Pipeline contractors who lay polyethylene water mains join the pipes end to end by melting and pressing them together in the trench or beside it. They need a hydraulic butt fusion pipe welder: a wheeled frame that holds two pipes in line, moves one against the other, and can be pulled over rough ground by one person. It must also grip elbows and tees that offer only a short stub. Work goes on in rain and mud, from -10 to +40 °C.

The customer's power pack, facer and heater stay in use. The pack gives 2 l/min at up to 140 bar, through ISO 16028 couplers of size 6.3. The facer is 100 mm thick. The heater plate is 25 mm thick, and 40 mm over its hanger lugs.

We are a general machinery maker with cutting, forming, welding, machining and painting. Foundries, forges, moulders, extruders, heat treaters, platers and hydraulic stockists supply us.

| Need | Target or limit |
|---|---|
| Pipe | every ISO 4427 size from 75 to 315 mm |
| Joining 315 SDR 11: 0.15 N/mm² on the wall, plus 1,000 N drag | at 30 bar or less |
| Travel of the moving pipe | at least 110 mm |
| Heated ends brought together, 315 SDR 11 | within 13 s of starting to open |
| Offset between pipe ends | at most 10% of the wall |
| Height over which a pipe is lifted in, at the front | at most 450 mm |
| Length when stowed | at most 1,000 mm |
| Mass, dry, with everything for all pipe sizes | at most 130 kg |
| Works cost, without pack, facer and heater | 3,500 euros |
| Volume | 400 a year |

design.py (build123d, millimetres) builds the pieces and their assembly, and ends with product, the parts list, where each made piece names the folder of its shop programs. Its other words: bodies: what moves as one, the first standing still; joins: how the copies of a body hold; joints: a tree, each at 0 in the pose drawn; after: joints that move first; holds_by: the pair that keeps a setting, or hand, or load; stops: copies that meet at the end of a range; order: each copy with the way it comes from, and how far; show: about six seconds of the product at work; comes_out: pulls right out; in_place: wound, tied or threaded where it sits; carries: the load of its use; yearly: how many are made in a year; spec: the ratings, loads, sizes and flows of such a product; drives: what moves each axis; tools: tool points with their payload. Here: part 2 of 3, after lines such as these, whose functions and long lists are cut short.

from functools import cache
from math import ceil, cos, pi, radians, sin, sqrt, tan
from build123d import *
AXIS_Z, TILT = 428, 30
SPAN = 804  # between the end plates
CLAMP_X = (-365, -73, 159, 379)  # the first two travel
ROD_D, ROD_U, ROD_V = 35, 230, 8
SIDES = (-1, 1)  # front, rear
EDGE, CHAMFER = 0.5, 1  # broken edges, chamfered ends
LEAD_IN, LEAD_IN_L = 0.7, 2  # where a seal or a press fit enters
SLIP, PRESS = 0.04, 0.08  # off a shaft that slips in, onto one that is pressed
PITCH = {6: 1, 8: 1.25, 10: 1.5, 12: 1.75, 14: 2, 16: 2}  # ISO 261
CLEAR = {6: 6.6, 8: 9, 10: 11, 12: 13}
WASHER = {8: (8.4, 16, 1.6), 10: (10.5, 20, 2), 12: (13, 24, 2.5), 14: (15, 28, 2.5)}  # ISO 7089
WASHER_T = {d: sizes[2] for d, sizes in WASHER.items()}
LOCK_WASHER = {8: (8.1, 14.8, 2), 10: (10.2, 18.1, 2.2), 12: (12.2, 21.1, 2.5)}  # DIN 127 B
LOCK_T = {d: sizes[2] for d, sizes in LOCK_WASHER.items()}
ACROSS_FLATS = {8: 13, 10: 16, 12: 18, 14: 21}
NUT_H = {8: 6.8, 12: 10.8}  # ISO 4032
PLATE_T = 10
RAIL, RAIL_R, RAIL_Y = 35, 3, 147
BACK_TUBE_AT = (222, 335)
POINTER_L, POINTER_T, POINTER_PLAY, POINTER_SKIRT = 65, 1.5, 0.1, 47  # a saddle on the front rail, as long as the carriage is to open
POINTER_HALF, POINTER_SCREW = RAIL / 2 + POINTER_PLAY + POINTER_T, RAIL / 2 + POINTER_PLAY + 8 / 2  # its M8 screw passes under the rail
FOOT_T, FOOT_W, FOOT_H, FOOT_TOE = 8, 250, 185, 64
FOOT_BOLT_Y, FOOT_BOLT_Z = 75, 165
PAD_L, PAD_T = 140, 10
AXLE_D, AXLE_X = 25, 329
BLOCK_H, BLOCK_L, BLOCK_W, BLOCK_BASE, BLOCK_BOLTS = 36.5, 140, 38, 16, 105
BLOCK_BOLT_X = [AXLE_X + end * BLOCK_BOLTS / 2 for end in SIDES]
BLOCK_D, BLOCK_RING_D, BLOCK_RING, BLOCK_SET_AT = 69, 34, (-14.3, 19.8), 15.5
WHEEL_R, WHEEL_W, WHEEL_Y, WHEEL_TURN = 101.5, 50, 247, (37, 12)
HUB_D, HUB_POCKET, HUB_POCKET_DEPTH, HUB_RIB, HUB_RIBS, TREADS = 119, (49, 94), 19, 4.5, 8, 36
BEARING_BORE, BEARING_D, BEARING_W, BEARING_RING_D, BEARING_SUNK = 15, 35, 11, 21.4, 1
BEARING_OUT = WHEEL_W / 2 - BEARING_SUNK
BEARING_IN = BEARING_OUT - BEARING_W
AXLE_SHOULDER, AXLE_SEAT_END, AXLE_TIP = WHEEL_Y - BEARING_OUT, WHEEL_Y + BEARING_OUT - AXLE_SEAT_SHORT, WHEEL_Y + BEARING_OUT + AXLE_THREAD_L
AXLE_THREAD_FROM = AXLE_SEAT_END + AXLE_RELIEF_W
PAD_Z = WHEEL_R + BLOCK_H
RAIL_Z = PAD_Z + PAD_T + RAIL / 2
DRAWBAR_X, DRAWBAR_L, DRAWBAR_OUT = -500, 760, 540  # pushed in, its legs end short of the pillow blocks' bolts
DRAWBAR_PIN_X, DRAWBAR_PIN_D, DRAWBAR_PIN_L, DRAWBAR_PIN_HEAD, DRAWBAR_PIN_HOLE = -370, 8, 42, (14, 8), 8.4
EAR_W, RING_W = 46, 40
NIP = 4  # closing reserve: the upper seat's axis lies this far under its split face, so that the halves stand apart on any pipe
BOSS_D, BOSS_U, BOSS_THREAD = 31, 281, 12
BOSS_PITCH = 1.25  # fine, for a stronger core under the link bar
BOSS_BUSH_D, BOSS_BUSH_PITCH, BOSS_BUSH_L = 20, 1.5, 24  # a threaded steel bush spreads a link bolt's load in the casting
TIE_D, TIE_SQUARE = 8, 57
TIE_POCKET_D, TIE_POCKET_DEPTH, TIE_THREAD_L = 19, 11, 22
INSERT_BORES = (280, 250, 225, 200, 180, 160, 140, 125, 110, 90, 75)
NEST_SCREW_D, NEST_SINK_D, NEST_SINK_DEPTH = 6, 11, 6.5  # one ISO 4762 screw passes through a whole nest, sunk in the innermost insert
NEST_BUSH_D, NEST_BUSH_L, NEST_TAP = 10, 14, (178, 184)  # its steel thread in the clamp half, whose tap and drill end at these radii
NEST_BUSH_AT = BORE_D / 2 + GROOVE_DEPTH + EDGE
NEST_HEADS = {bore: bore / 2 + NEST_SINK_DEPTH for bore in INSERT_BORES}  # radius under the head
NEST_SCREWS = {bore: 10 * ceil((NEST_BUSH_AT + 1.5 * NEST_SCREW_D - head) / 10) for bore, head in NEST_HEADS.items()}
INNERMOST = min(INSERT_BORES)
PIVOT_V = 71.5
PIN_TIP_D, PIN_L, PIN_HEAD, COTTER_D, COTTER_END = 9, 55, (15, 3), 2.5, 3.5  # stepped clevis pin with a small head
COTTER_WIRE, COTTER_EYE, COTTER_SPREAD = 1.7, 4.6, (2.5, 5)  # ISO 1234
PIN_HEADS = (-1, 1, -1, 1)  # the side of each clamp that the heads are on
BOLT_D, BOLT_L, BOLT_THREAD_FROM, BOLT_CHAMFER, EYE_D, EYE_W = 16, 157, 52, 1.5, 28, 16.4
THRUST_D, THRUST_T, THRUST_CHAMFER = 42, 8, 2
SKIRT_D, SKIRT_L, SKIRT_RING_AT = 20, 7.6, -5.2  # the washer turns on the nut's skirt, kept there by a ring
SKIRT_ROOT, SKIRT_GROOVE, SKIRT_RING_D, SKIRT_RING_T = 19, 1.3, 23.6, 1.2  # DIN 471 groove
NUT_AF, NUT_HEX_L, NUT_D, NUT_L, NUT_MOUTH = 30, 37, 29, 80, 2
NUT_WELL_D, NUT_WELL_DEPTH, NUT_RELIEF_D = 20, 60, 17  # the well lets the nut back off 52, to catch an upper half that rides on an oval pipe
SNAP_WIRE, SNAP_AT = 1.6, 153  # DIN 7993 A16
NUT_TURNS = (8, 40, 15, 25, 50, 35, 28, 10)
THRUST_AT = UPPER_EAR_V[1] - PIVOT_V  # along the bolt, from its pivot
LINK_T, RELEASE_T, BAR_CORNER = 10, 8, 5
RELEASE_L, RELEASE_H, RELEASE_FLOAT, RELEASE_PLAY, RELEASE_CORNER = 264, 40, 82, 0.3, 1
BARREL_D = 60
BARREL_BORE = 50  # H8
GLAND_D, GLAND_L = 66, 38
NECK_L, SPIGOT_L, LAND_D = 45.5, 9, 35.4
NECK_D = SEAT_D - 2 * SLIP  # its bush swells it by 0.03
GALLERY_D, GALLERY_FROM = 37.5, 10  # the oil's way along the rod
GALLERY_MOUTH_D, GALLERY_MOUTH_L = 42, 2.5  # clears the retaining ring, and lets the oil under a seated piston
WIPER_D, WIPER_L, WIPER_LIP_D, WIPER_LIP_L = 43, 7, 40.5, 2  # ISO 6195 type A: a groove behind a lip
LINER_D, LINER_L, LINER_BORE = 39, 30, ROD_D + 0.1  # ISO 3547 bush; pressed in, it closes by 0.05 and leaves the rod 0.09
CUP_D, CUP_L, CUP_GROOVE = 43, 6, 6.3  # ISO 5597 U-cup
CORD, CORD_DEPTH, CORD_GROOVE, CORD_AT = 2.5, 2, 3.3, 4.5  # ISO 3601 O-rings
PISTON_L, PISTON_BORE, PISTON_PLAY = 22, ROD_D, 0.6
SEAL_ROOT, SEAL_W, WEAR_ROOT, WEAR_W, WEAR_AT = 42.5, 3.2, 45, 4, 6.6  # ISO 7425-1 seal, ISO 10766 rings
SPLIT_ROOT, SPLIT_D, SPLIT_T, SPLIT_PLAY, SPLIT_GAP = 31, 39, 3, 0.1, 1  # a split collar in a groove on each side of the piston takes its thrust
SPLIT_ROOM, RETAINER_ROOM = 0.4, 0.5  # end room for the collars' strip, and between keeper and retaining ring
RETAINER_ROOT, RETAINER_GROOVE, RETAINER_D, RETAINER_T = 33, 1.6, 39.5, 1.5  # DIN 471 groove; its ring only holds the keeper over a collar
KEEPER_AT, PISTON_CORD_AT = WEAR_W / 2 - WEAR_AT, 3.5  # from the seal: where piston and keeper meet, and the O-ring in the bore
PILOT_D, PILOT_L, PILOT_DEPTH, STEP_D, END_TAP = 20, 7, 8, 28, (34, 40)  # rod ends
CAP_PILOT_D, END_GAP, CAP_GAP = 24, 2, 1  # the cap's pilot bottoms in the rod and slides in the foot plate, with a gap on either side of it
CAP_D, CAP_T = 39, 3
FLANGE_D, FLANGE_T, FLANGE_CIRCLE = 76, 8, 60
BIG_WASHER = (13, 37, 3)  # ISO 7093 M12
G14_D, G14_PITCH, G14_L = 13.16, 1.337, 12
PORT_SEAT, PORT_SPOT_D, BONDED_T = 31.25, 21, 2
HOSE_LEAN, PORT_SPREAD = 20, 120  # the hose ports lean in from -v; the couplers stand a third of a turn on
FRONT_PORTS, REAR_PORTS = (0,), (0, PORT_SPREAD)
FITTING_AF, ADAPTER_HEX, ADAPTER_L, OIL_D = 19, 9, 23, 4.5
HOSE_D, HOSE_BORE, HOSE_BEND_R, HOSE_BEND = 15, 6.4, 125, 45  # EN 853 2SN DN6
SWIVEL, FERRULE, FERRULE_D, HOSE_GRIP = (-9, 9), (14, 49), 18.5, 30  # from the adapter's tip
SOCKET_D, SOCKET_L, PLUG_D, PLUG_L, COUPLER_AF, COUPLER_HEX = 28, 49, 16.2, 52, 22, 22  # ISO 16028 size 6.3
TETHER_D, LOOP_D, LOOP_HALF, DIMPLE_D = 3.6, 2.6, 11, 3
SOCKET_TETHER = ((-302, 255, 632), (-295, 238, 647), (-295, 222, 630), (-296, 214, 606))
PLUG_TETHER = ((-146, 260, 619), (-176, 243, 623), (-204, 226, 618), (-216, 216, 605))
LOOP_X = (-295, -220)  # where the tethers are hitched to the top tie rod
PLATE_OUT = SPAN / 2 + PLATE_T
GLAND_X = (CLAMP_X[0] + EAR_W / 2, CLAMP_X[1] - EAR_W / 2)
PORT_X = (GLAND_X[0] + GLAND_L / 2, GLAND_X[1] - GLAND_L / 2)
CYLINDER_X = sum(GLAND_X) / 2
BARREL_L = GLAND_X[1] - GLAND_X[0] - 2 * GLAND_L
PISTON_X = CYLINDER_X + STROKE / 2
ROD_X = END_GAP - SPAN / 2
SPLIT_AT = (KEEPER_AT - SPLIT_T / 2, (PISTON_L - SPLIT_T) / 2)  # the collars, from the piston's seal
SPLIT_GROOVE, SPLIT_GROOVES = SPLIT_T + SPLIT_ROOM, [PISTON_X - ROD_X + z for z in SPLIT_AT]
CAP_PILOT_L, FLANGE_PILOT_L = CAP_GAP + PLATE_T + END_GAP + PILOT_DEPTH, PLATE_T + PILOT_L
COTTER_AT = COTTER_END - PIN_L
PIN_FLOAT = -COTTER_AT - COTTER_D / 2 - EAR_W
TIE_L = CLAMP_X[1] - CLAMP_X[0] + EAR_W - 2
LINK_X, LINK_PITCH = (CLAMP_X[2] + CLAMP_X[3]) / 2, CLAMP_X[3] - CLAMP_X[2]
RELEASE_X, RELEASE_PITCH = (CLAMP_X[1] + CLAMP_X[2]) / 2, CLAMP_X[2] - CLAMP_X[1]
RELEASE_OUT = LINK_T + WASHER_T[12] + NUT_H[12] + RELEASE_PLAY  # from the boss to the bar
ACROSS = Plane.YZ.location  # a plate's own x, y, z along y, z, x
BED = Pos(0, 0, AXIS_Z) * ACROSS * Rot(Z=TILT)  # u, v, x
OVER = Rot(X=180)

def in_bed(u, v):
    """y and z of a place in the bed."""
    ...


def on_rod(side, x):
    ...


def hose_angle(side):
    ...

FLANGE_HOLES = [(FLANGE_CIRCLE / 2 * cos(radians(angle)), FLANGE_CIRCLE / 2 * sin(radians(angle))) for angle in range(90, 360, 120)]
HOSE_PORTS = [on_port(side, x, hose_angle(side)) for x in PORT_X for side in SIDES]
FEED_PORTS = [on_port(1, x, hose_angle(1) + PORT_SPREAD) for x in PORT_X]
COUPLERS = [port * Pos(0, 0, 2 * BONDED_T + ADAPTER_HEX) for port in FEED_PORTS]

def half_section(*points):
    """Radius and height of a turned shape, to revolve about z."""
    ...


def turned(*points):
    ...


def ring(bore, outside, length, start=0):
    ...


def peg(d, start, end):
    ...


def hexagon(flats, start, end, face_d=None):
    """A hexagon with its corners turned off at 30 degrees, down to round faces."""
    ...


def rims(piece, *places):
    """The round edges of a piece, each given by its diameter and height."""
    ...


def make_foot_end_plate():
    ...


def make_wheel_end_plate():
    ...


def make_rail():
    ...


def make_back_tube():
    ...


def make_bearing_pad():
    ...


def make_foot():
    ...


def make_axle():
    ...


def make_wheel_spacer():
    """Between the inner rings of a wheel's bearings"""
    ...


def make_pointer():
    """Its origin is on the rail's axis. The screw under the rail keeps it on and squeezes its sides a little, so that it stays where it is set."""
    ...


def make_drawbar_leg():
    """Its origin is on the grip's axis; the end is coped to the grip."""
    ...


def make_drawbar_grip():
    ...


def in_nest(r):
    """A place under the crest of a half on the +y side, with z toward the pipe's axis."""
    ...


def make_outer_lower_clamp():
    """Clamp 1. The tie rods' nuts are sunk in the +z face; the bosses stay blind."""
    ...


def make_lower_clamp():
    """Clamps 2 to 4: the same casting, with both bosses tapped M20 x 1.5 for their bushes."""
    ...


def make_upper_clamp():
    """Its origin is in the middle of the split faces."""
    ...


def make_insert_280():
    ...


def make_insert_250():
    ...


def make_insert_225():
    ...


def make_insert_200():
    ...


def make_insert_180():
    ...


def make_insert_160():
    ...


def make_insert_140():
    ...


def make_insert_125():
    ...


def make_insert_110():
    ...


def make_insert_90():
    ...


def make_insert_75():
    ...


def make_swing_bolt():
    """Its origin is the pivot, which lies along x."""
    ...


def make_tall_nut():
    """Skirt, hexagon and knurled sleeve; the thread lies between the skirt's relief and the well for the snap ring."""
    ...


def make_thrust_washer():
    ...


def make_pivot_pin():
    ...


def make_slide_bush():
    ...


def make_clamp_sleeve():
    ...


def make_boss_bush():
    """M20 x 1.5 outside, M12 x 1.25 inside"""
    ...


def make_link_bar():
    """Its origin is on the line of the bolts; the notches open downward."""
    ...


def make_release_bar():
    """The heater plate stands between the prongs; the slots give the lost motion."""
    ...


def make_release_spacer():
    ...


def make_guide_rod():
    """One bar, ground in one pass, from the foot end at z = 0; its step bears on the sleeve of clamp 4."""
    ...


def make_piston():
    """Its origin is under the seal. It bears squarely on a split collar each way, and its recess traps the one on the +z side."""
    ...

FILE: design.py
def make_piston_keeper():
    """The piston's other end: it traps the second collar and carries the second wear ring"""
    d, end = BARREL_BORE - PISTON_PLAY, -PISTON_L / 2
    with BuildPart() as keeper:
        add(peg(d, end, KEEPER_AT - WEAR_W))
        add(peg(WEAR_ROOT, end, KEEPER_AT))
        with Locations((0, 0, KEEPER_AT)):
            CounterBoreHole(PISTON_BORE / 2, SPLIT_D / 2, SPLIT_GROOVE)
        chamfer(rims(keeper, (d, end), (SPLIT_D, KEEPER_AT)), EDGE)
    return keeper.part


def make_half_collar():
    """Of cold-rolled strip to EN 10140, whose rolled faces bear; its cut edges have play"""
    with BuildPart() as half:
        add(ring(SPLIT_ROOT + 2 * SPLIT_PLAY, SPLIT_D - 2 * SPLIT_PLAY, SPLIT_T, -SPLIT_T / 2))
        split(bisect_by=Plane.XZ.offset(-SPLIT_GAP / 2), keep=Keep.BOTTOM)
    return half.part


def make_barrel():
    r, bore, end = BARREL_D / 2, BARREL_BORE / 2, BARREL_L / 2
    with BuildPart() as barrel:
        revolve(half_section((bore, 0), (r, 0), (r, end - EDGE), (r - EDGE, end), (bore + LEAD_IN, end), (bore, end - LEAD_IN_L)), Axis.Z)
        mirror(about=Plane.XY)
    return barrel.part


def gland(ports):
    """z = 0 bears on the clamp. The neck below holds wiper and bush; the spigot above enters the barrel."""
    spigot, top, wiper_end = BARREL_BORE - SLIP, GLAND_L + SPIGOT_L, WIPER_L - NECK_L
    with BuildPart() as body:
        add(peg(NECK_D, -NECK_L, 0))
        add(peg(GLAND_D, 0, GLAND_L))
        add(peg(spigot, GLAND_L, top))
        with Locations((0, 0, top)):
            CounterBoreHole(LAND_D / 2, GALLERY_D / 2, top - GALLERY_FROM)
            Hole(GALLERY_MOUTH_D / 2, GALLERY_MOUTH_L)
        with Locations(Pos(0, 0, -NECK_L) * OVER):
            CounterBoreHole(LINER_D / 2, WIPER_LIP_D / 2, WIPER_L, WIPER_L + LINER_L)
        add(peg(WIPER_D, WIPER_LIP_L - NECK_L, wiper_end), mode=Mode.SUBTRACT)
        chamfer(rims(body, (GLAND_D, GLAND_L)), CHAMFER)
        chamfer(rims(body, (GLAND_D, 0), (spigot, top), (NECK_D, -NECK_L), (LINER_D, wiper_end)), EDGE)
        add(peg(CUP_D, 0, CUP_GROOVE), mode=Mode.SUBTRACT)
        add(ring(BARREL_BORE - 2 * CORD_DEPTH, BARREL_D, CORD_GROOVE, GLAND_L + CORD_AT - CORD_GROOVE / 2), mode=Mode.SUBTRACT)
        with Locations(*[Pos(0, 0, GLAND_L / 2) * Rot(Z=angle) * Rot(Y=90) for angle in ports]):
            add(peg(G14_D, 0, GLAND_D), mode=Mode.SUBTRACT)  # ISO 1179-1 G1/4 port
            add(peg(PORT_SPOT_D, PORT_SEAT, GLAND_D), mode=Mode.SUBTRACT)
    return body.part


def make_front_gland():
    return gland(FRONT_PORTS)


def make_rear_gland():
    return gland(REAR_PORTS)


def make_tie_rod():
    with BuildPart() as rod:
        Cylinder(TIE_D / 2, TIE_L)
        chamfer(rod.edges().filter_by(GeomType.CIRCLE), CHAMFER)
    return rod.part


def piloted_disc(d, thick, seat, reach):
    """Lies outside an end plate, above z = 0; its pilot passes the plate and centres the rod."""
    pilot, tip = seat - SLIP, -reach
    with BuildPart() as disc:
        add(peg(d, 0, thick))
        add(peg(pilot, tip, 0))
        chamfer(rims(disc, (d, thick), (pilot, tip)), CHAMFER)
        Hole(CLEAR[12] / 2)
    return disc.part


def make_rod_cap():
    """The screw's force runs straight down the pilot into the rod; the rim only covers the hole."""
    return piloted_disc(CAP_D, CAP_T, CAP_PILOT_D, CAP_PILOT_L)


def make_rod_flange():
    with BuildPart() as flange:
        add(piloted_disc(FLANGE_D, FLANGE_T, PILOT_D, FLANGE_PILOT_L))
        with Locations(*FLANGE_HOLES):
            Hole(CLEAR[8] / 2)
    return flange.part


# ---------------------------------------------------------------- Bought: seals and bushes
def o_ring(bore):
    with BuildPart() as seal:
        Torus((bore + CORD) / 2, CORD / 2)
    return seal.part


def make_barrel_o_ring():
    return o_ring(BARREL_BORE - 2 * CORD_DEPTH)


def make_piston_o_ring():
    return o_ring(PISTON_BORE)


def make_piston_seal():
    root, lip, half = SEAL_ROOT / 2, BARREL_BORE / 2 + 0.7, SEAL_W / 2 - 0.2
    return turned((root, -1), (root + 1, -half), (lip - 1.5, -half), (lip, -0.5), (lip, 0.5), (lip - 1.5, half), (root + 1, half), (root, 1))


def make_retaining_ring(root=RETAINER_ROOT, d=RETAINER_D, thick=RETAINER_T):
    with BuildPart() as snap:
        add(ring(root, d, thick, -thick / 2))
        Box(d, root / 8, 2 * thick, align=(Align.MIN, Align.CENTER, Align.CENTER), mode=Mode.SUBTRACT)
    return snap.part


def make_wear_ring():
    with BuildPart() as band:
        add(ring(WEAR_ROOT, BARREL_BORE - 0.06, WEAR_W - 0.1, 0.05 - WEAR_W / 2))
        Box(BARREL_D, 2, PISTON_L, align=(Align.MIN, Align.CENTER, Align.CENTER), mode=Mode.SUBTRACT)
    return band.part


def make_rod_seal():
    """A U-cup with its lips toward +z, the oil."""
    rod, seat = ROD_D / 2, CUP_D / 2
    return turned((rod + 0.2, 0), (seat - 0.1, 0), (seat + 0.3, CUP_L - 1), (seat - 1, CUP_L), ((rod + seat) / 2, CUP_L / 2), (rod + 1, CUP_L), (rod - 0.3, CUP_L - 1))


def make_wiper():
    """Its lip points to -z, outward."""
    rod, seat = ROD_D / 2, WIPER_D / 2 + 0.1
    return turned((rod - 0.5, 0), (rod + 1, 0), (rod + 2, WIPER_LIP_L), (seat, WIPER_LIP_L), (seat, WIPER_L), (rod + 1, WIPER_L), (rod + 0.6, 3))


def make_gland_bush():
    return ring(LINER_BORE, LINER_D + PRESS, LINER_L)


# ---------------------------------------------------------------- Bought: oil lines
def make_bonded_washer():
    return ring(13.7, 20.6, BONDED_T)


def make_adapter():
    with BuildPart() as adapter:
        add(peg(G14_D, -G14_L, ADAPTER_L))
        add(hexagon(FITTING_AF, 0, ADAPTER_HEX))
        Hole(OIL_D / 2)
    return adapter.part


def make_hose_end():
    """Swivel nut, nipple and crimped ferrule; z = 0 seats on the adapter's tip."""
    r, (start, end) = FERRULE_D / 2, FERRULE
    with BuildPart() as fitting:
        add(hexagon(FITTING_AF, *SWIVEL))
        revolve(half_section(
            (0, 0), (5.5, 0), (5.5, start), (r + 0.6, start), (r + 0.6, start + 5), (r, start + 7), (r, end - 1), (r - 0.6, end), (0, end)), Axis.Z)
        with BuildSketch(Plane.XY.offset(start + 8)), PolarLocations(r + 1.6, 8):
            Circle(2)
        extrude(amount=end, mode=Mode.SUBTRACT)  # the crimp's flutes
        add(peg(G14_D, SWIVEL[0], 0), mode=Mode.SUBTRACT)
        add(ring(HOSE_BORE, HOSE_D, HOSE_GRIP, end - HOSE_GRIP), mode=Mode.SUBTRACT)
        Hole(OIL_D / 2)
    return fitting.part


def make_cross_hose():
    """Loops under the pipe from gland to gland, in the bed's u and v."""
    way = Vector(cos(radians(hose_angle(1))), sin(radians(hose_angle(1))))
    ferrule = Vector(ROD_U, ROD_V) + way * (PORT_SEAT + BONDED_T + ADAPTER_L + FERRULE[1])
    with BuildPart() as hose:
        with BuildLine() as path:
            Line(ferrule - way * HOSE_GRIP, ferrule)
            bend = JernArc(ferrule, way, HOSE_BEND_R, -HOSE_BEND)
            mirror(about=Plane.YZ)
            TangentArc(bend @ 1, (-(bend @ 1).X, (bend @ 1).Y), tangent=bend % 1)
        with BuildSketch(Plane(ferrule - way * HOSE_GRIP, z_dir=way)):
            Circle(HOSE_D / 2)
            Circle(HOSE_BORE / 2, mode=Mode.SUBTRACT)
        sweep(path=path.wire())
    return hose.part


def coupler(*nose):
    """Half of a flat-face coupling, shut by its valve at the top."""
    with BuildPart() as half:
        add(hexagon(COUPLER_AF, 0, COUPLER_HEX))
        revolve(half_section((0, COUPLER_HEX), *nose), Axis.Z)
        add(peg(G14_D, 0, G14_L + 1), mode=Mode.SUBTRACT)
        add(peg(HOSE_BORE, 0, COUPLER_HEX + 8), mode=Mode.SUBTRACT)
    return half.part


def make_coupler_socket():
    r = SOCKET_D / 2
    return coupler((r - 2, COUPLER_HEX), (r, COUPLER_HEX + 2), (r, SOCKET_L - 1), (r - 1, SOCKET_L), (PLUG_D / 2, SOCKET_L), (PLUG_D / 2, SOCKET_L - 1), (0, SOCKET_L - 1))


def make_coupler_plug():
    r, collar, groove = PLUG_D / 2, COUPLER_AF / 2 - 0.5, PLUG_L - 8
    return coupler((collar, COUPLER_HEX), (collar, PLUG_L - 19), (r, PLUG_L - 17), (r, groove - 2), (r - 1, groove), (r, groove + 2), (r, PLUG_L), (0, PLUG_L))


def dust_cap(end, cup, root, strap):
    """A soft cup, with a strap whose loop is hitched round the top tie rod."""
    y, z = in_bed(ROD_U + TIE_SQUARE / 2, ROD_V + TIE_SQUARE / 2)
    own, wrap = Plane(COUPLERS[end]).to_local_coords, (TIE_D + TETHER_D) / 2

    def round_rod(x, angle, r):
        return own(Vector(LOOP_X[end] + x, y + r * cos(radians(angle)), z + r * sin(radians(angle))))

    loop = [(0, 250, wrap), (0.4 * LOOP_HALF, 205, wrap), (0.9 * LOOP_HALF, 150, wrap), (LOOP_HALF, 95, wrap + 2), (0.6 * LOOP_HALF, 45, wrap + 4), (0, 30, wrap + 6)]
    with BuildPart() as cap:
        revolve(half_section(*cup), Axis.Z)
        with BuildLine():
            path = Spline(root, *[own(Vector(p)) for p in strap], *[round_rod(0, angle, wrap) for angle in (0, -45, -90, -125)])
        with BuildSketch(Plane(path @ 0, z_dir=path % 0)):
            Circle(TETHER_D / 2)
        sweep()
        with BuildLine():
            path = Spline(*[round_rod(*p) for p in loop], *[round_rod(-x, angle, r) for x, angle, r in loop[-2:0:-1]], periodic=True)
        with BuildSketch(Plane(path @ 0, z_dir=path % 0)):
            Circle(LOOP_D / 2)
        sweep()
    return cap.part


def make_socket_cap():
    r, grip, top = SOCKET_D / 2 + 3, SOCKET_D / 2 - 0.1, SOCKET_L + 3
    return dust_cap(0, [
        (grip, top - 30), (r, top - 30), (r, top - 1.5), (r - 1.5, top), (DIMPLE_D / 2, top),
        (0, top - 1), (0, SOCKET_L), (grip, SOCKET_L)], (-r / 2, r / 2 + 3, top - 1), SOCKET_TETHER)


def make_plug_cap():
    r, grip, skirt, top = PLUG_D / 2 + 1.7, PLUG_D / 2 - 0.1, COUPLER_AF / 2, PLUG_L + 3
    return dust_cap(1, [
        (skirt, top - 27), (skirt + 2.5, top - 27), (skirt + 2.5, top - 22), (skirt + 0.5, top - 17), (r, top - 15), (r, top - 1), (r - 1, top),
        (DIMPLE_D / 2, top), (0, top - 1), (0, PLUG_L), (grip, PLUG_L), (grip, top - 18), (skirt, top - 21)], (r - 2, 0, top - 1), PLUG_TETHER)


# ---------------------------------------------------------------- Bought: running gear
def make_pillow_block():
    """The bore lies along z, the base toward +y."""
    with BuildPart() as block:
        with BuildSketch(Plane.XZ.offset(-BLOCK_H)):
            RectangleRounded(BLOCK_L, BLOCK_W, 8)
            with GridLocations(BLOCK_BOLTS, 0, 2, 1):
                SlotOverall(19, 13, mode=Mode.SUBTRACT)
        extrude(amount=BLOCK_BASE)
        with BuildSketch():
            Circle(BLOCK_D / 2)
            Polygon((-33, 0), (33, 0), (40, BLOCK_H - 2), (-40, BLOCK_H - 2), align=None)
        extrude(amount=12, both=True)
        with Locations(Rot(Z=-45) * Rot(X=90)):
            add(turned((0, 30), (4, 30), (4, 38), (2, 39), (3.2, 42), (2, 44), (0, 44)))  # grease nipple
        Hole(BLOCK_RING_D / 2 + 0.05)
    return block.part


def make_pillow_ring():
    with BuildPart() as inner:
        add(ring(AXLE_D, BLOCK_RING_D, BLOCK_RING[1] - BLOCK_RING[0], BLOCK_RING[0]))
        with Locations(*[Pos(0, 0, BLOCK_SET_AT) * Rot(Z=60 * side) * Rot(X=90) for side in SIDES]):
            add(peg(6, 0, BLOCK_RING_D), mode=Mode.SUBTRACT)
    return inner.part


def make_wheel_hub():
    with BuildPart() as hub:
        add(ring(AXLE_D + 4, HUB_D, WHEEL_W / 2))
        fillet(hub.edges().group_by(Axis.Z)[-1].sort_by(SortBy.RADIUS)[-1], 1)
        add(peg(BEARING_D - PRESS, BEARING_IN, WHEEL_W), mode=Mode.SUBTRACT)
        with BuildSketch(Plane.XY.offset(WHEEL_W / 2)):
            Circle(HUB_POCKET[1] / 2)
            Circle(HUB_POCKET[0] / 2, mode=Mode.SUBTRACT)
            with PolarLocations(HUB_D / 4, HUB_RIBS):
                Rectangle(HUB_D / 2, HUB_RIB, mode=Mode.SUBTRACT)
        extrude(amount=-HUB_POCKET_DEPTH, mode=Mode.SUBTRACT)
        mirror(about=Plane.XY)
    return hub.part


def make_tyre():
    rim, wall, bead, shoulder = HUB_D / 2, WHEEL_W / 2 - 1, WHEEL_R - 16, WHEEL_R - 3.5
    with BuildPart() as tyre:
        with BuildSketch(Plane.XZ):
            with BuildLine():
                Polyline((WHEEL_R, 0), (rim, 0), (rim, wall))
                ThreePointArc((rim, wall), ((rim + bead) / 2, wall + 2), (bead, wall))
                Polyline((bead, wall), (bead + 0.5, wall + 1.2), (bead + 2.5, wall + 1.2), (bead + 3, wall))
                ThreePointArc((bead + 3, wall), (shoulder - 3.5, wall - 2.5), (shoulder, wall - 7))
                RadiusArc((shoulder, wall - 7), (WHEEL_R, 0), 45)
            make_face()
        revolve(axis=Axis.Z)
        for at in (3, 10):
            add(ring(2 * shoulder, 3 * WHEEL_R, 2, at), mode=Mode.SUBTRACT)
        with BuildSketch(Plane.XY.offset(13)), PolarLocations(WHEEL_R, TREADS):
            Rectangle(11, 2)
        with BuildSketch(Plane.XY.offset(wall - 3.5)), PolarLocations(shoulder - 2, 2 * TREADS):
            Rectangle(13, 2.6)
        extrude(amount=WHEEL_W / 2, mode=Mode.SUBTRACT)
        mirror(about=Plane.XY)
    return tyre.part


def make_bearing_inner():
    return ring(BEARING_BORE, BEARING_RING_D, BEARING_W)


def make_bearing_outer():
    seal, lip, r = BEARING_RING_D / 2 + 0.05, BEARING_D / 2 - 2.8, BEARING_D / 2
    return turned((seal, 0.3), (lip, 0.3), (lip, 0), (r, 0), (r, BEARING_W), (lip, BEARING_W), (lip, BEARING_W - 0.3), (seal, BEARING_W - 0.3))


# ---------------------------------------------------------------- Bought: fasteners
def shank(d, length):
    return turned((0, -length), (d / 2 - 0.6, -length), (d / 2, 0.6 - length), (d / 2, 0), (0, 0))


def key_socket(flats, top, depth):
    with BuildPart() as socket:
        with BuildSketch(Plane.XY.offset(top)):
            RegularPolygon(flats / 2, 6, major_radius=False)
        extrude(amount=-depth)
    return socket.part


def make_socket_screw(d, length):
    head = {6: 10, 8: 13, 12: 18}[d] / 2
    with BuildPart() as screw:
        add(shank(d, length))
        revolve(half_section((0, 0), (head, 0), (head, 0.9 * d), (head - 0.09 * d, d), (0, d)), Axis.Z)
        add(key_socket({6: 5, 8: 6, 12: 10}[d], d, 0.55 * d), mode=Mode.SUBTRACT)
    return screw.part


def make_nest_bush():
    return ring(NEST_SCREW_D, NEST_BUSH_D, NEST_BUSH_L, -NEST_BUSH_L)


def make_hex_bolt(d, length):
    with BuildPart() as bolt:
        add(shank(d, length))
        add(hexagon(ACROSS_FLATS[d], 0, {10: 6.4, 12: 7.5}[d]))
    return bolt.part


def make_set_screw():
    with BuildPart() as screw:
        add(shank(6, 6))
        add(key_socket(3, 0, 2.3), mode=Mode.SUBTRACT)
    return screw.part


def make_nut(d):
    with BuildPart() as nut:
        add(hexagon(ACROSS_FLATS[d], 0, NUT_H[d]))
        Hole(d / 2)
    return nut.part


def make_dome_nut(d):
    r = 0.475 * ACROSS_FLATS[d]
    with BuildPart() as nut:
        add(hexagon(ACROSS_FLATS[d], 0, 0.8 * d))
        with BuildSketch(Plane.XZ):
            with BuildLine():
                Polyline((0, 2 * d), (0, 0), (r, 0), (r, 2 * d - r))
                RadiusArc((r, 2 * d - r), (0, 2 * d), -r)
            make_face()
        revolve(axis=Axis.Z)
        add(peg(d, 0, 1.2 * d), mode=Mode.SUBTRACT)
    return nut.part


def make_washer(d):
    return ring(*WASHER[d])


def make_lock_washer(d):
    return ring(*LOCK_WASHER[d])


def make_rod_washer():
    return ring(*BIG_WASHER)


def make_drawbar_pin():
    """Its head bears on the rail at z = 0."""
    with BuildPart() as pin:
        add(peg(DRAWBAR_PIN_D, -DRAWBAR_PIN_L, 0))
        add(peg(DRAWBAR_PIN_HEAD[0], 0, DRAWBAR_PIN_HEAD[1]))
    return pin.part


def make_snap_ring():
    with BuildPart() as snap:
        Torus(BOLT_D / 2, SNAP_WIRE / 2, major_angle=340)
    return snap.part


def make_skirt_ring():
    return make_retaining_ring(SKIRT_ROOT, SKIRT_RING_D, SKIRT_RING_T)


def make_split_pin():
    """It lies along y through the pivot pin, with its legs spread."""
    clear, leg, (spread, drop) = PIN_TIP_D / 2 + CHAMFER, COTTER_WIRE / 2, COTTER_SPREAD
    with BuildPart() as pin:
        with BuildSketch():
            Polygon((0, clear), (0, -clear), (spread, -clear - drop), (spread + leg, -clear - drop), (leg, -clear), (leg, clear), align=None)
            mirror(about=Plane.YZ)
            with Locations((0, clear - EDGE + COTTER_EYE / 2)):
                Circle(COTTER_EYE / 2)
                Circle(COTTER_EYE / 2 - leg, mode=Mode.SUBTRACT)
        extrude(amount=leg, both=True)
    return pin.part


# ---------------------------------------------------------------- Assembly
def on_boss(clamp, side, out=0):
    """The face of a clamp's boss, z pointing out and y along v."""
    return BED * Pos(0, ROD_V, CLAMP_X[clamp - 1]) * Rot(Y=90 * side) * Pos(0, 0, BOSS_U + out)


def up(z):
    return Pos(0, 0, z)


def at(places, piece, shift=Location()):
    return [place * shift * piece for place in places]


if __name__ == "__main__":
    washers = {d: make_washer(d) for d in WASHER}
    screw_12x50 = make_socket_screw(12, 50)
    on_washers = {d: up(WASHER_T[d] + LOCK_T[d]) for d in LOCK_WASHER}

    foot_bolts = [Pos(-SPAN / 2, side * FOOT_BOLT_Y, FOOT_BOLT_Z) * ACROSS for side in SIDES]
    foot_nuts = [place * OVER * up(PLATE_T + FOOT_T) for place in foot_bolts]
    outboard = [Pos(AXLE_X, 0, WHEEL_R) * Rot(Z=90 + 90 * side) * Rot(X=90) for side in SIDES]
    blocks = [place * up(RAIL_Y) for place in outboard]
    block_bolts = [Pos(x, side * RAIL_Y, PAD_Z - BLOCK_BASE) * OVER for side in SIDES for x in BLOCK_BOLT_X]
    set_screws = [place * up(BLOCK_SET_AT) * Rot(Z=60 * side) * Rot(X=90) * up(AXLE_D / 2 + 6) for place in blocks for side in SIDES]
    wheels = [place * up(WHEEL_Y) * Rot(Z=turn) for place, turn in zip(outboard, WHEEL_TURN)]
    bearings = [place * up(z) for place in wheels for z in (-BEARING_OUT, BEARING_IN)]
    drawbar = Pos(DRAWBAR_X, 0, RAIL_Z)
    pointer = Pos(CLAMP_X[0], -RAIL_Y, RAIL_Z) * ACROSS
    pointer_screw, pointer_nut = [pointer * Pos(0, -POINTER_SCREW, 0) * Rot(Y=90 * side) * up(POINTER_HALF) for side in SIDES]

    pistons = [on_rod(side, PISTON_X) for side in SIDES]
    rod_caps = [on_rod(side, -PLATE_OUT - CAP_GAP) * OVER for side in SIDES]
    flanges = [on_rod(side, PLATE_OUT) * Rot(Z=-TILT) for side in SIDES]
    flange_bolts = [place * up(FLANGE_T) * Pos(*spot) for place in flanges for spot in FLANGE_HOLES]
    front_glands = [on_rod(-1, GLAND_X[0]) * Rot(Z=hose_angle(-1)), on_rod(-1, GLAND_X[1]) * Rot(Z=hose_angle(-1)) * OVER]
    rear_glands = [on_rod(1, GLAND_X[0]) * Rot(Z=hose_angle(1)), on_rod(1, GLAND_X[1]) * Rot(Z=hose_angle(1) + PORT_SPREAD) * OVER]
    glands = front_glands + rear_glands
    barrels = [on_rod(side, CYLINDER_X) for side in SIDES]
    ties = [place * spot for place in barrels for spot in GridLocations(TIE_SQUARE, TIE_SQUARE, 2, 2)]
    tie_seats = [place * end * up(CLAMP_X[1] + EAR_W / 2 - TIE_POCKET_DEPTH - CYLINDER_X) for end in (OVER, Location()) for place in ties]

    clamps = [BED * up(x) for x in CLAMP_X]
    nests = [place * half for half in (Rot(Z=180), Pos(0, -NIP)) for place in clamps]
    pivots = [place * Pos(side * ROD_U, PIVOT_V) for place in clamps for side in SIDES]
    bolts = [place * Rot(X=-90) * Rot(Z=90) for place in pivots]
    tall_nuts = [place * up(THRUST_AT + THRUST_T) * Rot(Z=turn) for place, turn in zip(bolts, NUT_TURNS)]
    pins = [place * Rot(Y=90 - 90 * PIN_HEADS[k // 2]) * up(EAR_W / 2 + (PIN_FLOAT if k // 2 == 1 else 0)) for k, place in enumerate(pivots)]
    link_bolts = [on_boss(4, -1, LINK_T), on_boss(3, 1, LINK_T), on_boss(4, 1, LINK_T)]
    release_bolts = [on_boss(2, -1), on_boss(3, -1)]

    assembly = Compound(children=[
        Pos(-PLATE_OUT, 0, 0) * ACROSS * make_foot_end_plate(),  # Foot end plate-1
        Pos(SPAN / 2, 0, 0) * ACROSS * make_wheel_end_plate(),  # Wheel end plate-1
        *at([Pos(0, side * RAIL_Y, RAIL_Z) * ACROSS for side in SIDES], make_rail()),  # Rail
        Pos(0, *BACK_TUBE_AT) * ACROSS * make_back_tube(),  # Back tube-1
        *at([Pos(AXLE_X, side * RAIL_Y, PAD_Z) for side in SIDES], make_bearing_pad()),  # Bearing pad
        Pos(-PLATE_OUT - FOOT_T, 0, 0) * make_foot(),  # Foot-1
        *at(foot_bolts, washers[8]),  # Foot washer
        *at(foot_bolts, make_socket_screw(8, 30), on_washers[8]),  # Foot screw
        *at(foot_nuts, make_dome_nut(8)),  # Foot nut
        *at(blocks, make_pillow_block()),  # Pillow block
        *at(blocks, make_pillow_ring()),  # Pillow ring
        *at(set_screws, make_set_screw()),  # Set screw
        *at(block_bolts, washers[10]),  # Block washer
        *at(block_bolts, make_lock_washer(10), up(WASHER_T[10])),  # Block lock washer
        *at(block_bolts, make_hex_bolt(10, 35), on_washers[10]),  # Block bolt
        outboard[0] * make_axle(),  # Axle-1
        *at(wheels, make_wheel_hub()),  # Wheel hub
        *at(wheels, make_tyre()),  # Tyre
        *at(wheels, make_wheel_spacer()),  # Wheel spacer
        *at(bearings, make_bearing_inner()),  # Bearing inner
        *at(bearings, make_bearing_outer()),  # Bearing outer
        *at(wheels, washers[14], up(BEARING_OUT)),  # Wheel washer
        *at(wheels, make_dome_nut(14), up(BEARING_OUT + WASHER_T[14])),  # Wheel nut
        *at([drawbar * Pos(0, side * RAIL_Y, 0) * Rot(Y=90) for side in SIDES], make_drawbar_leg()),  # Drawbar leg
        drawbar * Rot(X=90) * make_drawbar_grip(),  # Drawbar grip-1

        Pos(DRAWBAR_PIN_X, RAIL_Y + RAIL / 2, RAIL_Z) * Rot(X=-90) * make_drawbar_pin(),  # Drawbar pin-1
        pointer * make_pointer(),  # Pointer-1
        pointer_screw * make_socket_screw(8, 50),  # Pointer screw-1
        pointer_nut * make_nut(8),  # Pointer nut-1
        *at([on_rod(side, ROD_X) for side in SIDES], make_guide_rod()),  # Guide rod
        *at(pistons, make_piston()),  # Piston
        *at([place * up(z) * Rot(Z=90 + 90 * side) for place in pistons for z in SPLIT_AT for side in SIDES], make_half_collar()),  # Half collar
        *at(pistons, make_piston_keeper()),  # Piston keeper
        *at(pistons, make_retaining_ring(), up(-(PISTON_L + RETAINER_T) / 2 - RETAINER_ROOM)),  # Retaining ring
        *at(pistons, make_piston_o_ring(), up(PISTON_CORD_AT)),  # Piston O-ring
        *at(pistons, make_piston_seal()),  # Piston seal
        *at([place * up(side * WEAR_AT) for place in pistons for side in SIDES], make_wear_ring()),  # Wear ring
        *at(rod_caps, make_rod_cap()),  # Rod cap
        *at(rod_caps, make_lock_washer(12), up(CAP_T)),  # Cap lock washer
        *at(rod_caps, make_socket_screw(12, 45), up(CAP_T + LOCK_T[12])),  # Cap screw
        *at(flanges, make_rod_flange()),  # Rod flange
        *at(flanges, make_rod_washer(), up(FLANGE_T)),  # Rod washer
        *at(flanges, screw_12x50, up(FLANGE_T + BIG_WASHER[2])),  # Rod screw
        *at(flange_bolts, washers[8]),  # Flange washer
        *at([*flange_bolts, *foot_bolts], make_lock_washer(8), up(WASHER_T[8])),  # Lock washer
        *at(flange_bolts, make_socket_screw(8, 20), on_washers[8]),  # Flange screw
        *at(barrels, make_barrel()),  # Barrel
        *at(front_glands, make_front_gland()),  # Front gland
        *at(rear_glands, make_rear_gland()),  # Rear gland
        *at(glands, make_wiper(), up(-NECK_L)),  # Wiper
        *at(glands, make_gland_bush(), up(WIPER_L - NECK_L)),  # Gland bush
        *at(glands, make_rod_seal()),  # Rod seal
        *at(glands, make_barrel_o_ring(), up(GLAND_L + CORD_AT)),  # Barrel O-ring
        *at(ties, make_tie_rod()),  # Tie rod
        *at(tie_seats, washers[8]),  # Tie washer
        *at(tie_seats, make_nut(8), up(WASHER_T[8])),  # Tie nut
        *at(HOSE_PORTS + FEED_PORTS + [place * up(-BONDED_T) for place in COUPLERS], make_bonded_washer()),  # Bonded washer
        *at(HOSE_PORTS + FEED_PORTS, make_adapter(), up(BONDED_T)),  # Adapter
        *at(HOSE_PORTS, make_hose_end(), up(BONDED_T + ADAPTER_L)),  # Hose end
        *at([BED * up(x) for x in PORT_X], make_cross_hose()),  # Cross hose
        COUPLERS[0] * make_coupler_socket(),  # Coupler socket-1
        COUPLERS[1] * make_coupler_plug(),  # Coupler plug-1
        COUPLERS[0] * make_socket_cap(),  # Socket cap-1
        COUPLERS[1] * make_plug_cap(),  # Plug cap-1
        clamps[0] * Rot(Y=180) * make_outer_lower_clamp(),  # Outer lower clamp-1
        *at(clamps[1:], make_lower_clamp()),  # Lower clamp
        *at([on_boss(clamp, side, -EDGE) for clamp in (2, 3, 4) for side in SIDES], make_boss_bush()),  # Boss bush
        *at([on_rod(side, CLAMP_X[2] - EAR_W / 2) for side in SIDES], make_slide_bush()),  # Slide bush
        *at([on_rod(side, CLAMP_X[3] - EAR_W / 2) for side in SIDES], make_clamp_sleeve()),  # Clamp sleeve
        *at(clamps, make_upper_clamp()),  # Upper clamp
        *at(nests, make_nest_bush(), in_nest(NEST_BUSH_AT)),  # Nest bush
        *at(nests, make_insert_280()),  # Insert 280
        *at(nests, make_insert_250()),  # Insert 250
        *at(nests, make_insert_225()),  # Insert 225
        *at(nests, make_insert_200()),  # Insert 200
        *at(nests, make_insert_180()),  # Insert 180
        *at(nests, make_insert_160()),  # Insert 160
        *at(nests, make_insert_140()),  # Insert 140
        *at(nests, make_insert_125()),  # Insert 125
        *at(nests, make_insert_110()),  # Insert 110
        *at(nests, make_insert_90()),  # Insert 90
        *at(nests, make_insert_75()),  # Insert 75
        *at(nests, make_socket_screw(NEST_SCREW_D, NEST_SCREWS[INNERMOST]), in_nest(NEST_HEADS[INNERMOST])),  # Insert screw
        *at(bolts, make_swing_bolt()),  # Swing bolt
        *at(bolts, make_thrust_washer(), up(THRUST_AT)),  # Thrust washer
        *at(tall_nuts, make_tall_nut()),  # Tall nut
        *at(tall_nuts, make_skirt_ring(), up(SKIRT_RING_AT)),  # Skirt ring
        *at(bolts, make_snap_ring(), up(SNAP_AT)),  # Snap ring
        *at(pins, make_pivot_pin()),  # Pivot pin
        *at(pins, make_split_pin(), up(COTTER_AT)),  # Split pin
        *at([Pos(LINK_X - CLAMP_X[2], 0, 0) * on_boss(3, side) for side in SIDES], make_link_bar()),  # Link bar
        *at(link_bolts, washers[12]),  # Link washer
        *at([*link_bolts, on_boss(2, 1)], make_lock_washer(12), up(WASHER_T[12])),  # Link lock washer
        *at(link_bolts, make_hex_bolt(12, 35), on_washers[12]),  # Link bolt
        on_boss(2, 1) * washers[12],  # Spare washer-1
        on_boss(2, 1) * on_washers[12] * make_hex_bolt(12, 30),  # Spare bolt-1
        release_bolts[0] * make_release_spacer(),  # Release spacer-1
        *at(release_bolts, washers[12], up(LINK_T)),  # Release washer
        *at(release_bolts, make_nut(12), up(LINK_T + WASHER_T[12])),  # Release nut
        Pos(RELEASE_X - CLAMP_X[1], 0, 0) * on_boss(2, -1, RELEASE_OUT) * make_release_bar(),  # Release bar-1
        *at(release_bolts, screw_12x50, up(RELEASE_OUT + RELEASE_T + RELEASE_PLAY)),  # Release screw
    ])


# ---------------------------------------------------------------- Product
def copies(name, *numbers):
    return [f"{name}-{n}" for n in numbers]


def first(name, count):
    return copies(name, *range(1, count + 1))


def nest(k):
    """Nests 1 to 4 lie in the lower halves, 5 to 8 in the upper ones."""
    return [f"Nest bush-{k}", *[f"Insert {bore}-{k}" for bore in INSERT_BORES], f"Insert screw-{k}"]


def made(material, finish, *names, **more):
    return {name: {"folder": name.lower().replace(" ", "_"), "material": material, "finish": finish, **more} for name in names}


def bought(what, finish, *names, **more):
    return {name: {"bought": what, "finish": finish, **more} for name in names}


def thread(male, d, start, end, place=Location(), pitch=None):
    pitch = pitch or (G14_PITCH if d == G14_D else PITCH[d])
    return {"male": male, "d": d, "pitch": pitch, "from": point(place * up(start)), "to": point(place * up(end))}


def boss_thread(length):
    return [thread(True, BOSS_THREAD, 0, -length, pitch=BOSS_PITCH)]


def port_threads(angles):
    return [thread(False, G14_D, GALLERY_D / 2, PORT_SEAT, up(GLAND_L / 2) * Rot(Z=angle) * Rot(Y=90)) for angle in angles]


def point(place):
    return [round(v, 4) for v in place.position]


def way(place):
    return [round(v, 6) for v in place.z_axis.direction]


def put(what, coming, travel):
    return {"put": [what] if isinstance(what, str) else what, "from": coming, "travel": travel}


RIGHT, LEFT, ABOVE, BELOW = [1, 0, 0], [-1, 0, 0], [0, 0, 1], [0, 0, -1]
OUTBOARD = [0, -1, 0], [0, 1, 0]
LIFT, DROP = way(BED * Rot(X=-90)), way(BED * Rot(X=90))
FRONT, REAR = way(on_boss(1, -1)), way(on_boss(1, 1))
WHITE, RED, ZINC, BLACK = "#eceef0 paint", "#c8202f paint", "zinc steel", "blackened steel"
GLANDS = first("Front gland", 2) + first("Rear gland", 2)
LOWERS = ["Outer lower clamp-1", *first("Lower clamp", 3)]
PORTS = HOSE_PORTS + FEED_PORTS
NUT_SLACK, NUT_RANGE, RELEASE_UNDONE = 3 * 360, 26 * 360, 42 * 360
NUT_TORQUE = 60  # 200 N on a spanner of 300
LINK_LIFT, ON_HEATER = 45, 105
THIRD_RANGE = (EAR_W + PIN_FLOAT + 2 * PIN_HEAD[1] - RELEASE_PITCH, LINK_PITCH + EAR_W - 2 * PIN_L)  # with the bars off, until the pivot pins meet
SWING_RANGE = (116.5, 116.5, 106.2, 116, 106.2, 114, 114, 114)  # until the bolt or its washer lies on what is under it
DRAWBAR_PIN_OUT = DRAWBAR_PIN_L + 3  # clear of the rail
DRAWBAR_OFF = DRAWBAR_X + DRAWBAR_L + PLATE_OUT + 3  # clear of the end plate
POINTER_RANGE = (POINTER_L / 2 - SPAN / 2 - CLAMP_X[0], AXLE_X - PAD_L / 2 - POINTER_L / 2 - CLAMP_X[0])  # from the end plate to the bearing pad
BOLTS, CLAMPS, PAIR = range(1, 9), range(1, 5), (1, 2)


def gland_steps(k):
    """Odd glands face the foot end with their necks."""
    outer = LEFT if k % 2 else RIGHT
    return [
        {"group": f"gland {k}", "steps": [
            {"put": [GLANDS[k - 1]]}, put(f"Rod seal-{k}", outer, 60), put(f"Gland bush-{k}", outer, 50), put(f"Wiper-{k}", outer, 20),
            put(f"Barrel O-ring-{k}", RIGHT if k % 2 else LEFT, 15)]},
        put(f"@gland {k}", outer, 620)]


def collar_steps(k):
    return [put(f"Half collar-{2 * k - 1}", LIFT, 25), put(f"Half collar-{2 * k}", DROP, 25)]


def cylinder_steps(k):
    return {"group": f"cylinder {k}", "steps": [
        {"put": [f"Guide rod-{k}"]}, *collar_steps(2 * k),
        {"group": f"piston {k}", "steps": [
            {"put": [f"Piston-{k}"]}, put(f"Piston O-ring-{k}", RIGHT, 20), put(f"Piston seal-{k}", LEFT, 20), put(f"Wear ring-{2 * k}", RIGHT, 15)]},
        put(f"@piston {k}", LEFT, 280), *collar_steps(2 * k - 1),
        {"group": f"keeper {k}", "steps": [{"put": [f"Piston keeper-{k}"]}, put(f"Wear ring-{2 * k - 1}", RIGHT, 15)]},
        put(f"@keeper {k}", LEFT, 280), put(f"Retaining ring-{k}", LEFT, 280), put(f"Barrel-{k}", LEFT, 300),
        *gland_steps(2 * k - 1), *gland_steps(2 * k)]}


def nut_steps(k):
    return [
        {"group": f"nut {k}", "steps": [{"put": [f"Tall nut-{k}"]}, put(f"Thrust washer-{k}", DROP, 15), put(f"Skirt ring-{k}", DROP, 15)]},
        put(f"@nut {k}", LIFT, 100)]


def wheel_steps(k):
    out, inboard = OUTBOARD[k - 1], OUTBOARD[2 - k]
    return [
        {"group": f"wheel {k}", "steps": [
            {"put": [f"Wheel hub-{k}", f"Tyre-{k}"]}, put([f"Bearing inner-{2 * k - 1}", f"Bearing outer-{2 * k - 1}"], inboard, 20),
            put(f"Wheel spacer-{k}", out, 45), put([f"Bearing inner-{2 * k}", f"Bearing outer-{2 * k}"], out, 20)]},
        put(f"@wheel {k}", out, 80), put(f"Wheel washer-{k}", out, 25), put(f"Wheel nut-{k}", out, 25)]


def nest_steps(numbers, half):
    inward = way(half * in_nest(0))
    return [
        put(copies("Nest bush", *numbers), inward, 30), *[put(copies(f"Insert {bore}", *numbers), inward, 260) for bore in INSERT_BORES],
        put(copies("Insert screw", *numbers), inward, 260)]


def all_at(joint, numbers, value):
    return {f"{joint} {k}": value for k in numbers}


def swung_out(*numbers):
    return {f"swing {k}": SWING_RANGE[k - 1] for k in numbers}


product = {
    "name": "Hydraulic butt fusion pipe welder, 315 mm",
    "yearly": 400,
    "pieces": {
        **made("mild steel S235", WHITE, "Foot end plate", "Wheel end plate", "Rail", "Back tube", "Bearing pad", "Foot", "Release bar"),
        **made("mild steel S235", RED, "Pointer"),
        # With the work in clamp 3 alone, joining puts 170 N/mm2 at the root of a link bar's notch, and a stall at 140 bar 980; the plate yields at 1200.
        **made("wear steel 450 HB", WHITE, "Link bar"),
        **made("steel C45", ZINC, "Axle", threads=[thread(True, 14, side * AXLE_THREAD_FROM, side * AXLE_TIP) for side in SIDES]),
        **made("steel C45", ZINC, "Rod cap", "Rod flange", "Thrust washer", "Clamp sleeve"),
        **made("mild steel S235", ZINC, "Wheel spacer", "Release spacer", "Drawbar leg", "Drawbar grip"),
        **made("steel C45", "chrome", "Guide rod"),
        **made("steel C45", "steel", "Piston", "Piston keeper", "Half collar"),
        **made("steel C45", ZINC, "Boss bush", threads=[
            thread(True, BOSS_BUSH_D, 0, -BOSS_BUSH_L, pitch=BOSS_BUSH_PITCH), thread(False, BOSS_THREAD, 0, -BOSS_BUSH_L, pitch=BOSS_PITCH)]),
        **made("structural steel S355", "chrome", "Barrel"),
        **made("aluminium 6061-T6", "aluminium", "Front gland", threads=port_threads(FRONT_PORTS)),
        **made("aluminium 6061-T6", "aluminium", "Rear gland", threads=port_threads(REAR_PORTS)),
        **made("alloy steel 42CrMo4", ZINC, "Tie rod", "Pivot pin"),
        **made("aluminium A356", RED, "Outer lower clamp", "Lower clamp", "Upper clamp"),  # T6
        **made("aluminium A356", "aluminium", *[f"Insert {bore}" for bore in INSERT_BORES]),
        **made("bronze CuSn12", "bronze", "Slide bush"),
        **made("alloy steel 42CrMo4", ZINC, "Swing bolt", threads=[thread(True, BOLT_D, BOLT_THREAD_FROM, BOLT_L)]),
        **made("free-cutting steel 11SMnPb30", ZINC, "Tall nut", threads=[thread(False, BOLT_D, 0, NUT_L - NUT_WELL_DEPTH)]),
        **bought(f"ISO4762 M{NEST_SCREW_D}x{NEST_SCREWS[INNERMOST]}", ZINC, "Insert screw"),  # the longest of the set
        **bought("solid threaded insert M6, M10 outside, 14 long", ZINC, "Nest bush", material="steel", grams=5,
                 threads=[thread(True, NEST_BUSH_D, 0, -NEST_BUSH_L), thread(False, NEST_SCREW_D, 0, -NEST_BUSH_L)]),
        **bought("ISO4762 M8x20", BLACK, "Flange screw"),
        **bought("ISO4762 M8x30", BLACK, "Foot screw"),
        **bought("ISO4762 M8x50", ZINC, "Pointer screw"),
        **bought("ISO4762 M12x45", BLACK, "Cap screw"),
        **bought("ISO4762 M12x50", BLACK, "Rod screw"),
        **bought("socket head screw M12 x 50, fine pitch 1.25, fully threaded, 10.9", BLACK, "Release screw", material="steel", grams=55, threads=boss_thread(50)),
        **bought("ball lock pin 8, grip length 35", ZINC, "Drawbar pin", material="steel", grams=26),
        **bought("ISO4026 M6x6", BLACK, "Set screw"),
        **bought("ISO4017 M10x35", ZINC, "Block bolt"),
        **bought("hexagon bolt M12 x 30, fine pitch 1.25, ISO 8676, 10.9", ZINC, "Spare bolt", material="steel", grams=41, threads=boss_thread(30)),
        **bought("hexagon bolt M12 x 35, fine pitch 1.25, ISO 8676, 10.9", ZINC, "Link bolt", material="steel", grams=45, threads=boss_thread(35)),
        **bought("ISO4032 M8", ZINC, "Tie nut", "Pointer nut"),
        **bought("ISO4032 M12x1.25", ZINC, "Release nut"),
        **bought("DIN1587 M8", ZINC, "Foot nut"),
        **bought("DIN1587 M14", ZINC, "Wheel nut"),
        **bought("ISO7089 M8", ZINC, "Foot washer", "Flange washer", "Tie washer"),
        **bought("ISO7089 M10", ZINC, "Block washer"),
        **bought("ISO7089 M12", ZINC, "Link washer", "Spare washer", "Release washer"),
        **bought("ISO7089 M14", ZINC, "Wheel washer"),
        **bought("large washer ISO 7093, 13 x 37 x 3", ZINC, "Rod washer", material="steel", grams=22),
        **bought("lock washer DIN 127 B8", ZINC, "Lock washer", material="steel", grams=2),
        **bought("lock washer DIN 127 B10", ZINC, "Block lock washer", material="steel", grams=3),
        **bought("lock washer DIN 127 B12", ZINC, "Cap lock washer", "Link lock washer", material="steel", grams=4),
        **bought("round wire snap ring DIN 7993 A16", BLACK, "Snap ring", material="spring steel", grams=1, flexible=True),
        **bought("flat retaining ring for a DIN 471 groove, shaft 20", BLACK, "Skirt ring", material="spring steel", grams=1.6, flexible=True),
        **bought("flat retaining ring for a DIN 471 groove, shaft 35", BLACK, "Retaining ring", material="spring steel", grams=4, flexible=True),
        **bought("split pin ISO 1234, 2.5 x 16", ZINC, "Split pin", material="steel", grams=0.6, set=True),
        **bought("BEARING 6202", "steel", "Bearing inner", "Bearing outer"),
        **bought("pillow block bearing UCP 205", "#22352f paint", "Pillow block", material="cast iron", grams=690),
        **bought("pillow block bearing UCP 205", "steel", "Pillow ring", material="steel", grams=110, threads=[
            thread(False, 6, AXLE_D / 2, BLOCK_RING_D / 2, up(BLOCK_SET_AT) * Rot(Z=60 * side) * Rot(X=90)) for side in SIDES]),
        **bought("solid rubber wheel 8 x 2 inch", "#c6c9bd plastic", "Wheel hub", material="PP", grams=330),
        **bought("solid rubber wheel 8 x 2 inch", "black rubber", "Tyre", material="rubber", grams=1050),
        **bought("lined plain bush ISO 3547, 35 x 39 x 30", "bronze", "Gland bush", material="bronze", grams=52),
        **bought("rod wiper 35 x 43 x 5/7, PU", "#2b5fa8 plastic", "Wiper", material="rubber PU", grams=4),
        **bought("U-cup rod seal 35 x 43 x 6, PU, 400 bar", "#2b5fa8 plastic", "Rod seal", material="rubber PU", grams=3),
        **bought("double-acting piston seal 50 x 42.5 x 3.2, PU, 400 bar", "#2b5fa8 plastic", "Piston seal", material="rubber PU", grams=3),
        **bought("split wear ring 50 x 45 x 4, PTFE", "#7a5a3a plastic", "Wear ring", material="PTFE", grams=3, flexible=True),
        **bought("ORING 46x2.5", "black rubber", "Barrel O-ring", material="rubber NBR"),
        **bought("ORING 35x2.5", "black rubber", "Piston O-ring", material="rubber NBR"),
        **bought("bonded sealing washer G1/4, NBR lip", BLACK, "Bonded washer", material="steel", grams=3),
        **bought("hydraulic adapter G1/4 male to male, 400 bar", BLACK, "Adapter", material="steel", grams=45,
                 threads=[thread(True, G14_D, 0, -G14_L), thread(True, G14_D, ADAPTER_HEX, ADAPTER_L)]),
        **bought("hydraulic hose 2SN DN6 with G1/4 swivel ends, 400 bar", "brass", "Hose end", material="steel", grams=60, threads=[thread(False, G14_D, SWIVEL[0], 0)]),
        **bought("hydraulic hose 2SN DN6 with G1/4 swivel ends, 400 bar", "black rubber", "Cross hose", material="rubber NBR", grams=200),
        **bought("quick coupler ISO 16028 size 6.3, female, G1/4, 315 bar", ZINC, "Coupler socket", material="steel", grams=160, threads=[thread(False, G14_D, 0, G14_L + 1)]),
        **bought("quick coupler ISO 16028 size 6.3, male, G1/4, 315 bar", ZINC, "Coupler plug", material="steel", grams=100, threads=[thread(False, G14_D, 0, G14_L + 1)]),
        **bought("tethered dust cap for a female coupler 6.3", "#dc2a25 plastic", "Socket cap", material="TPE", grams=12),
        **bought("tethered dust cap for a male coupler 6.3", "#dc2a25 plastic", "Plug cap", material="TPE", grams=6),
    },
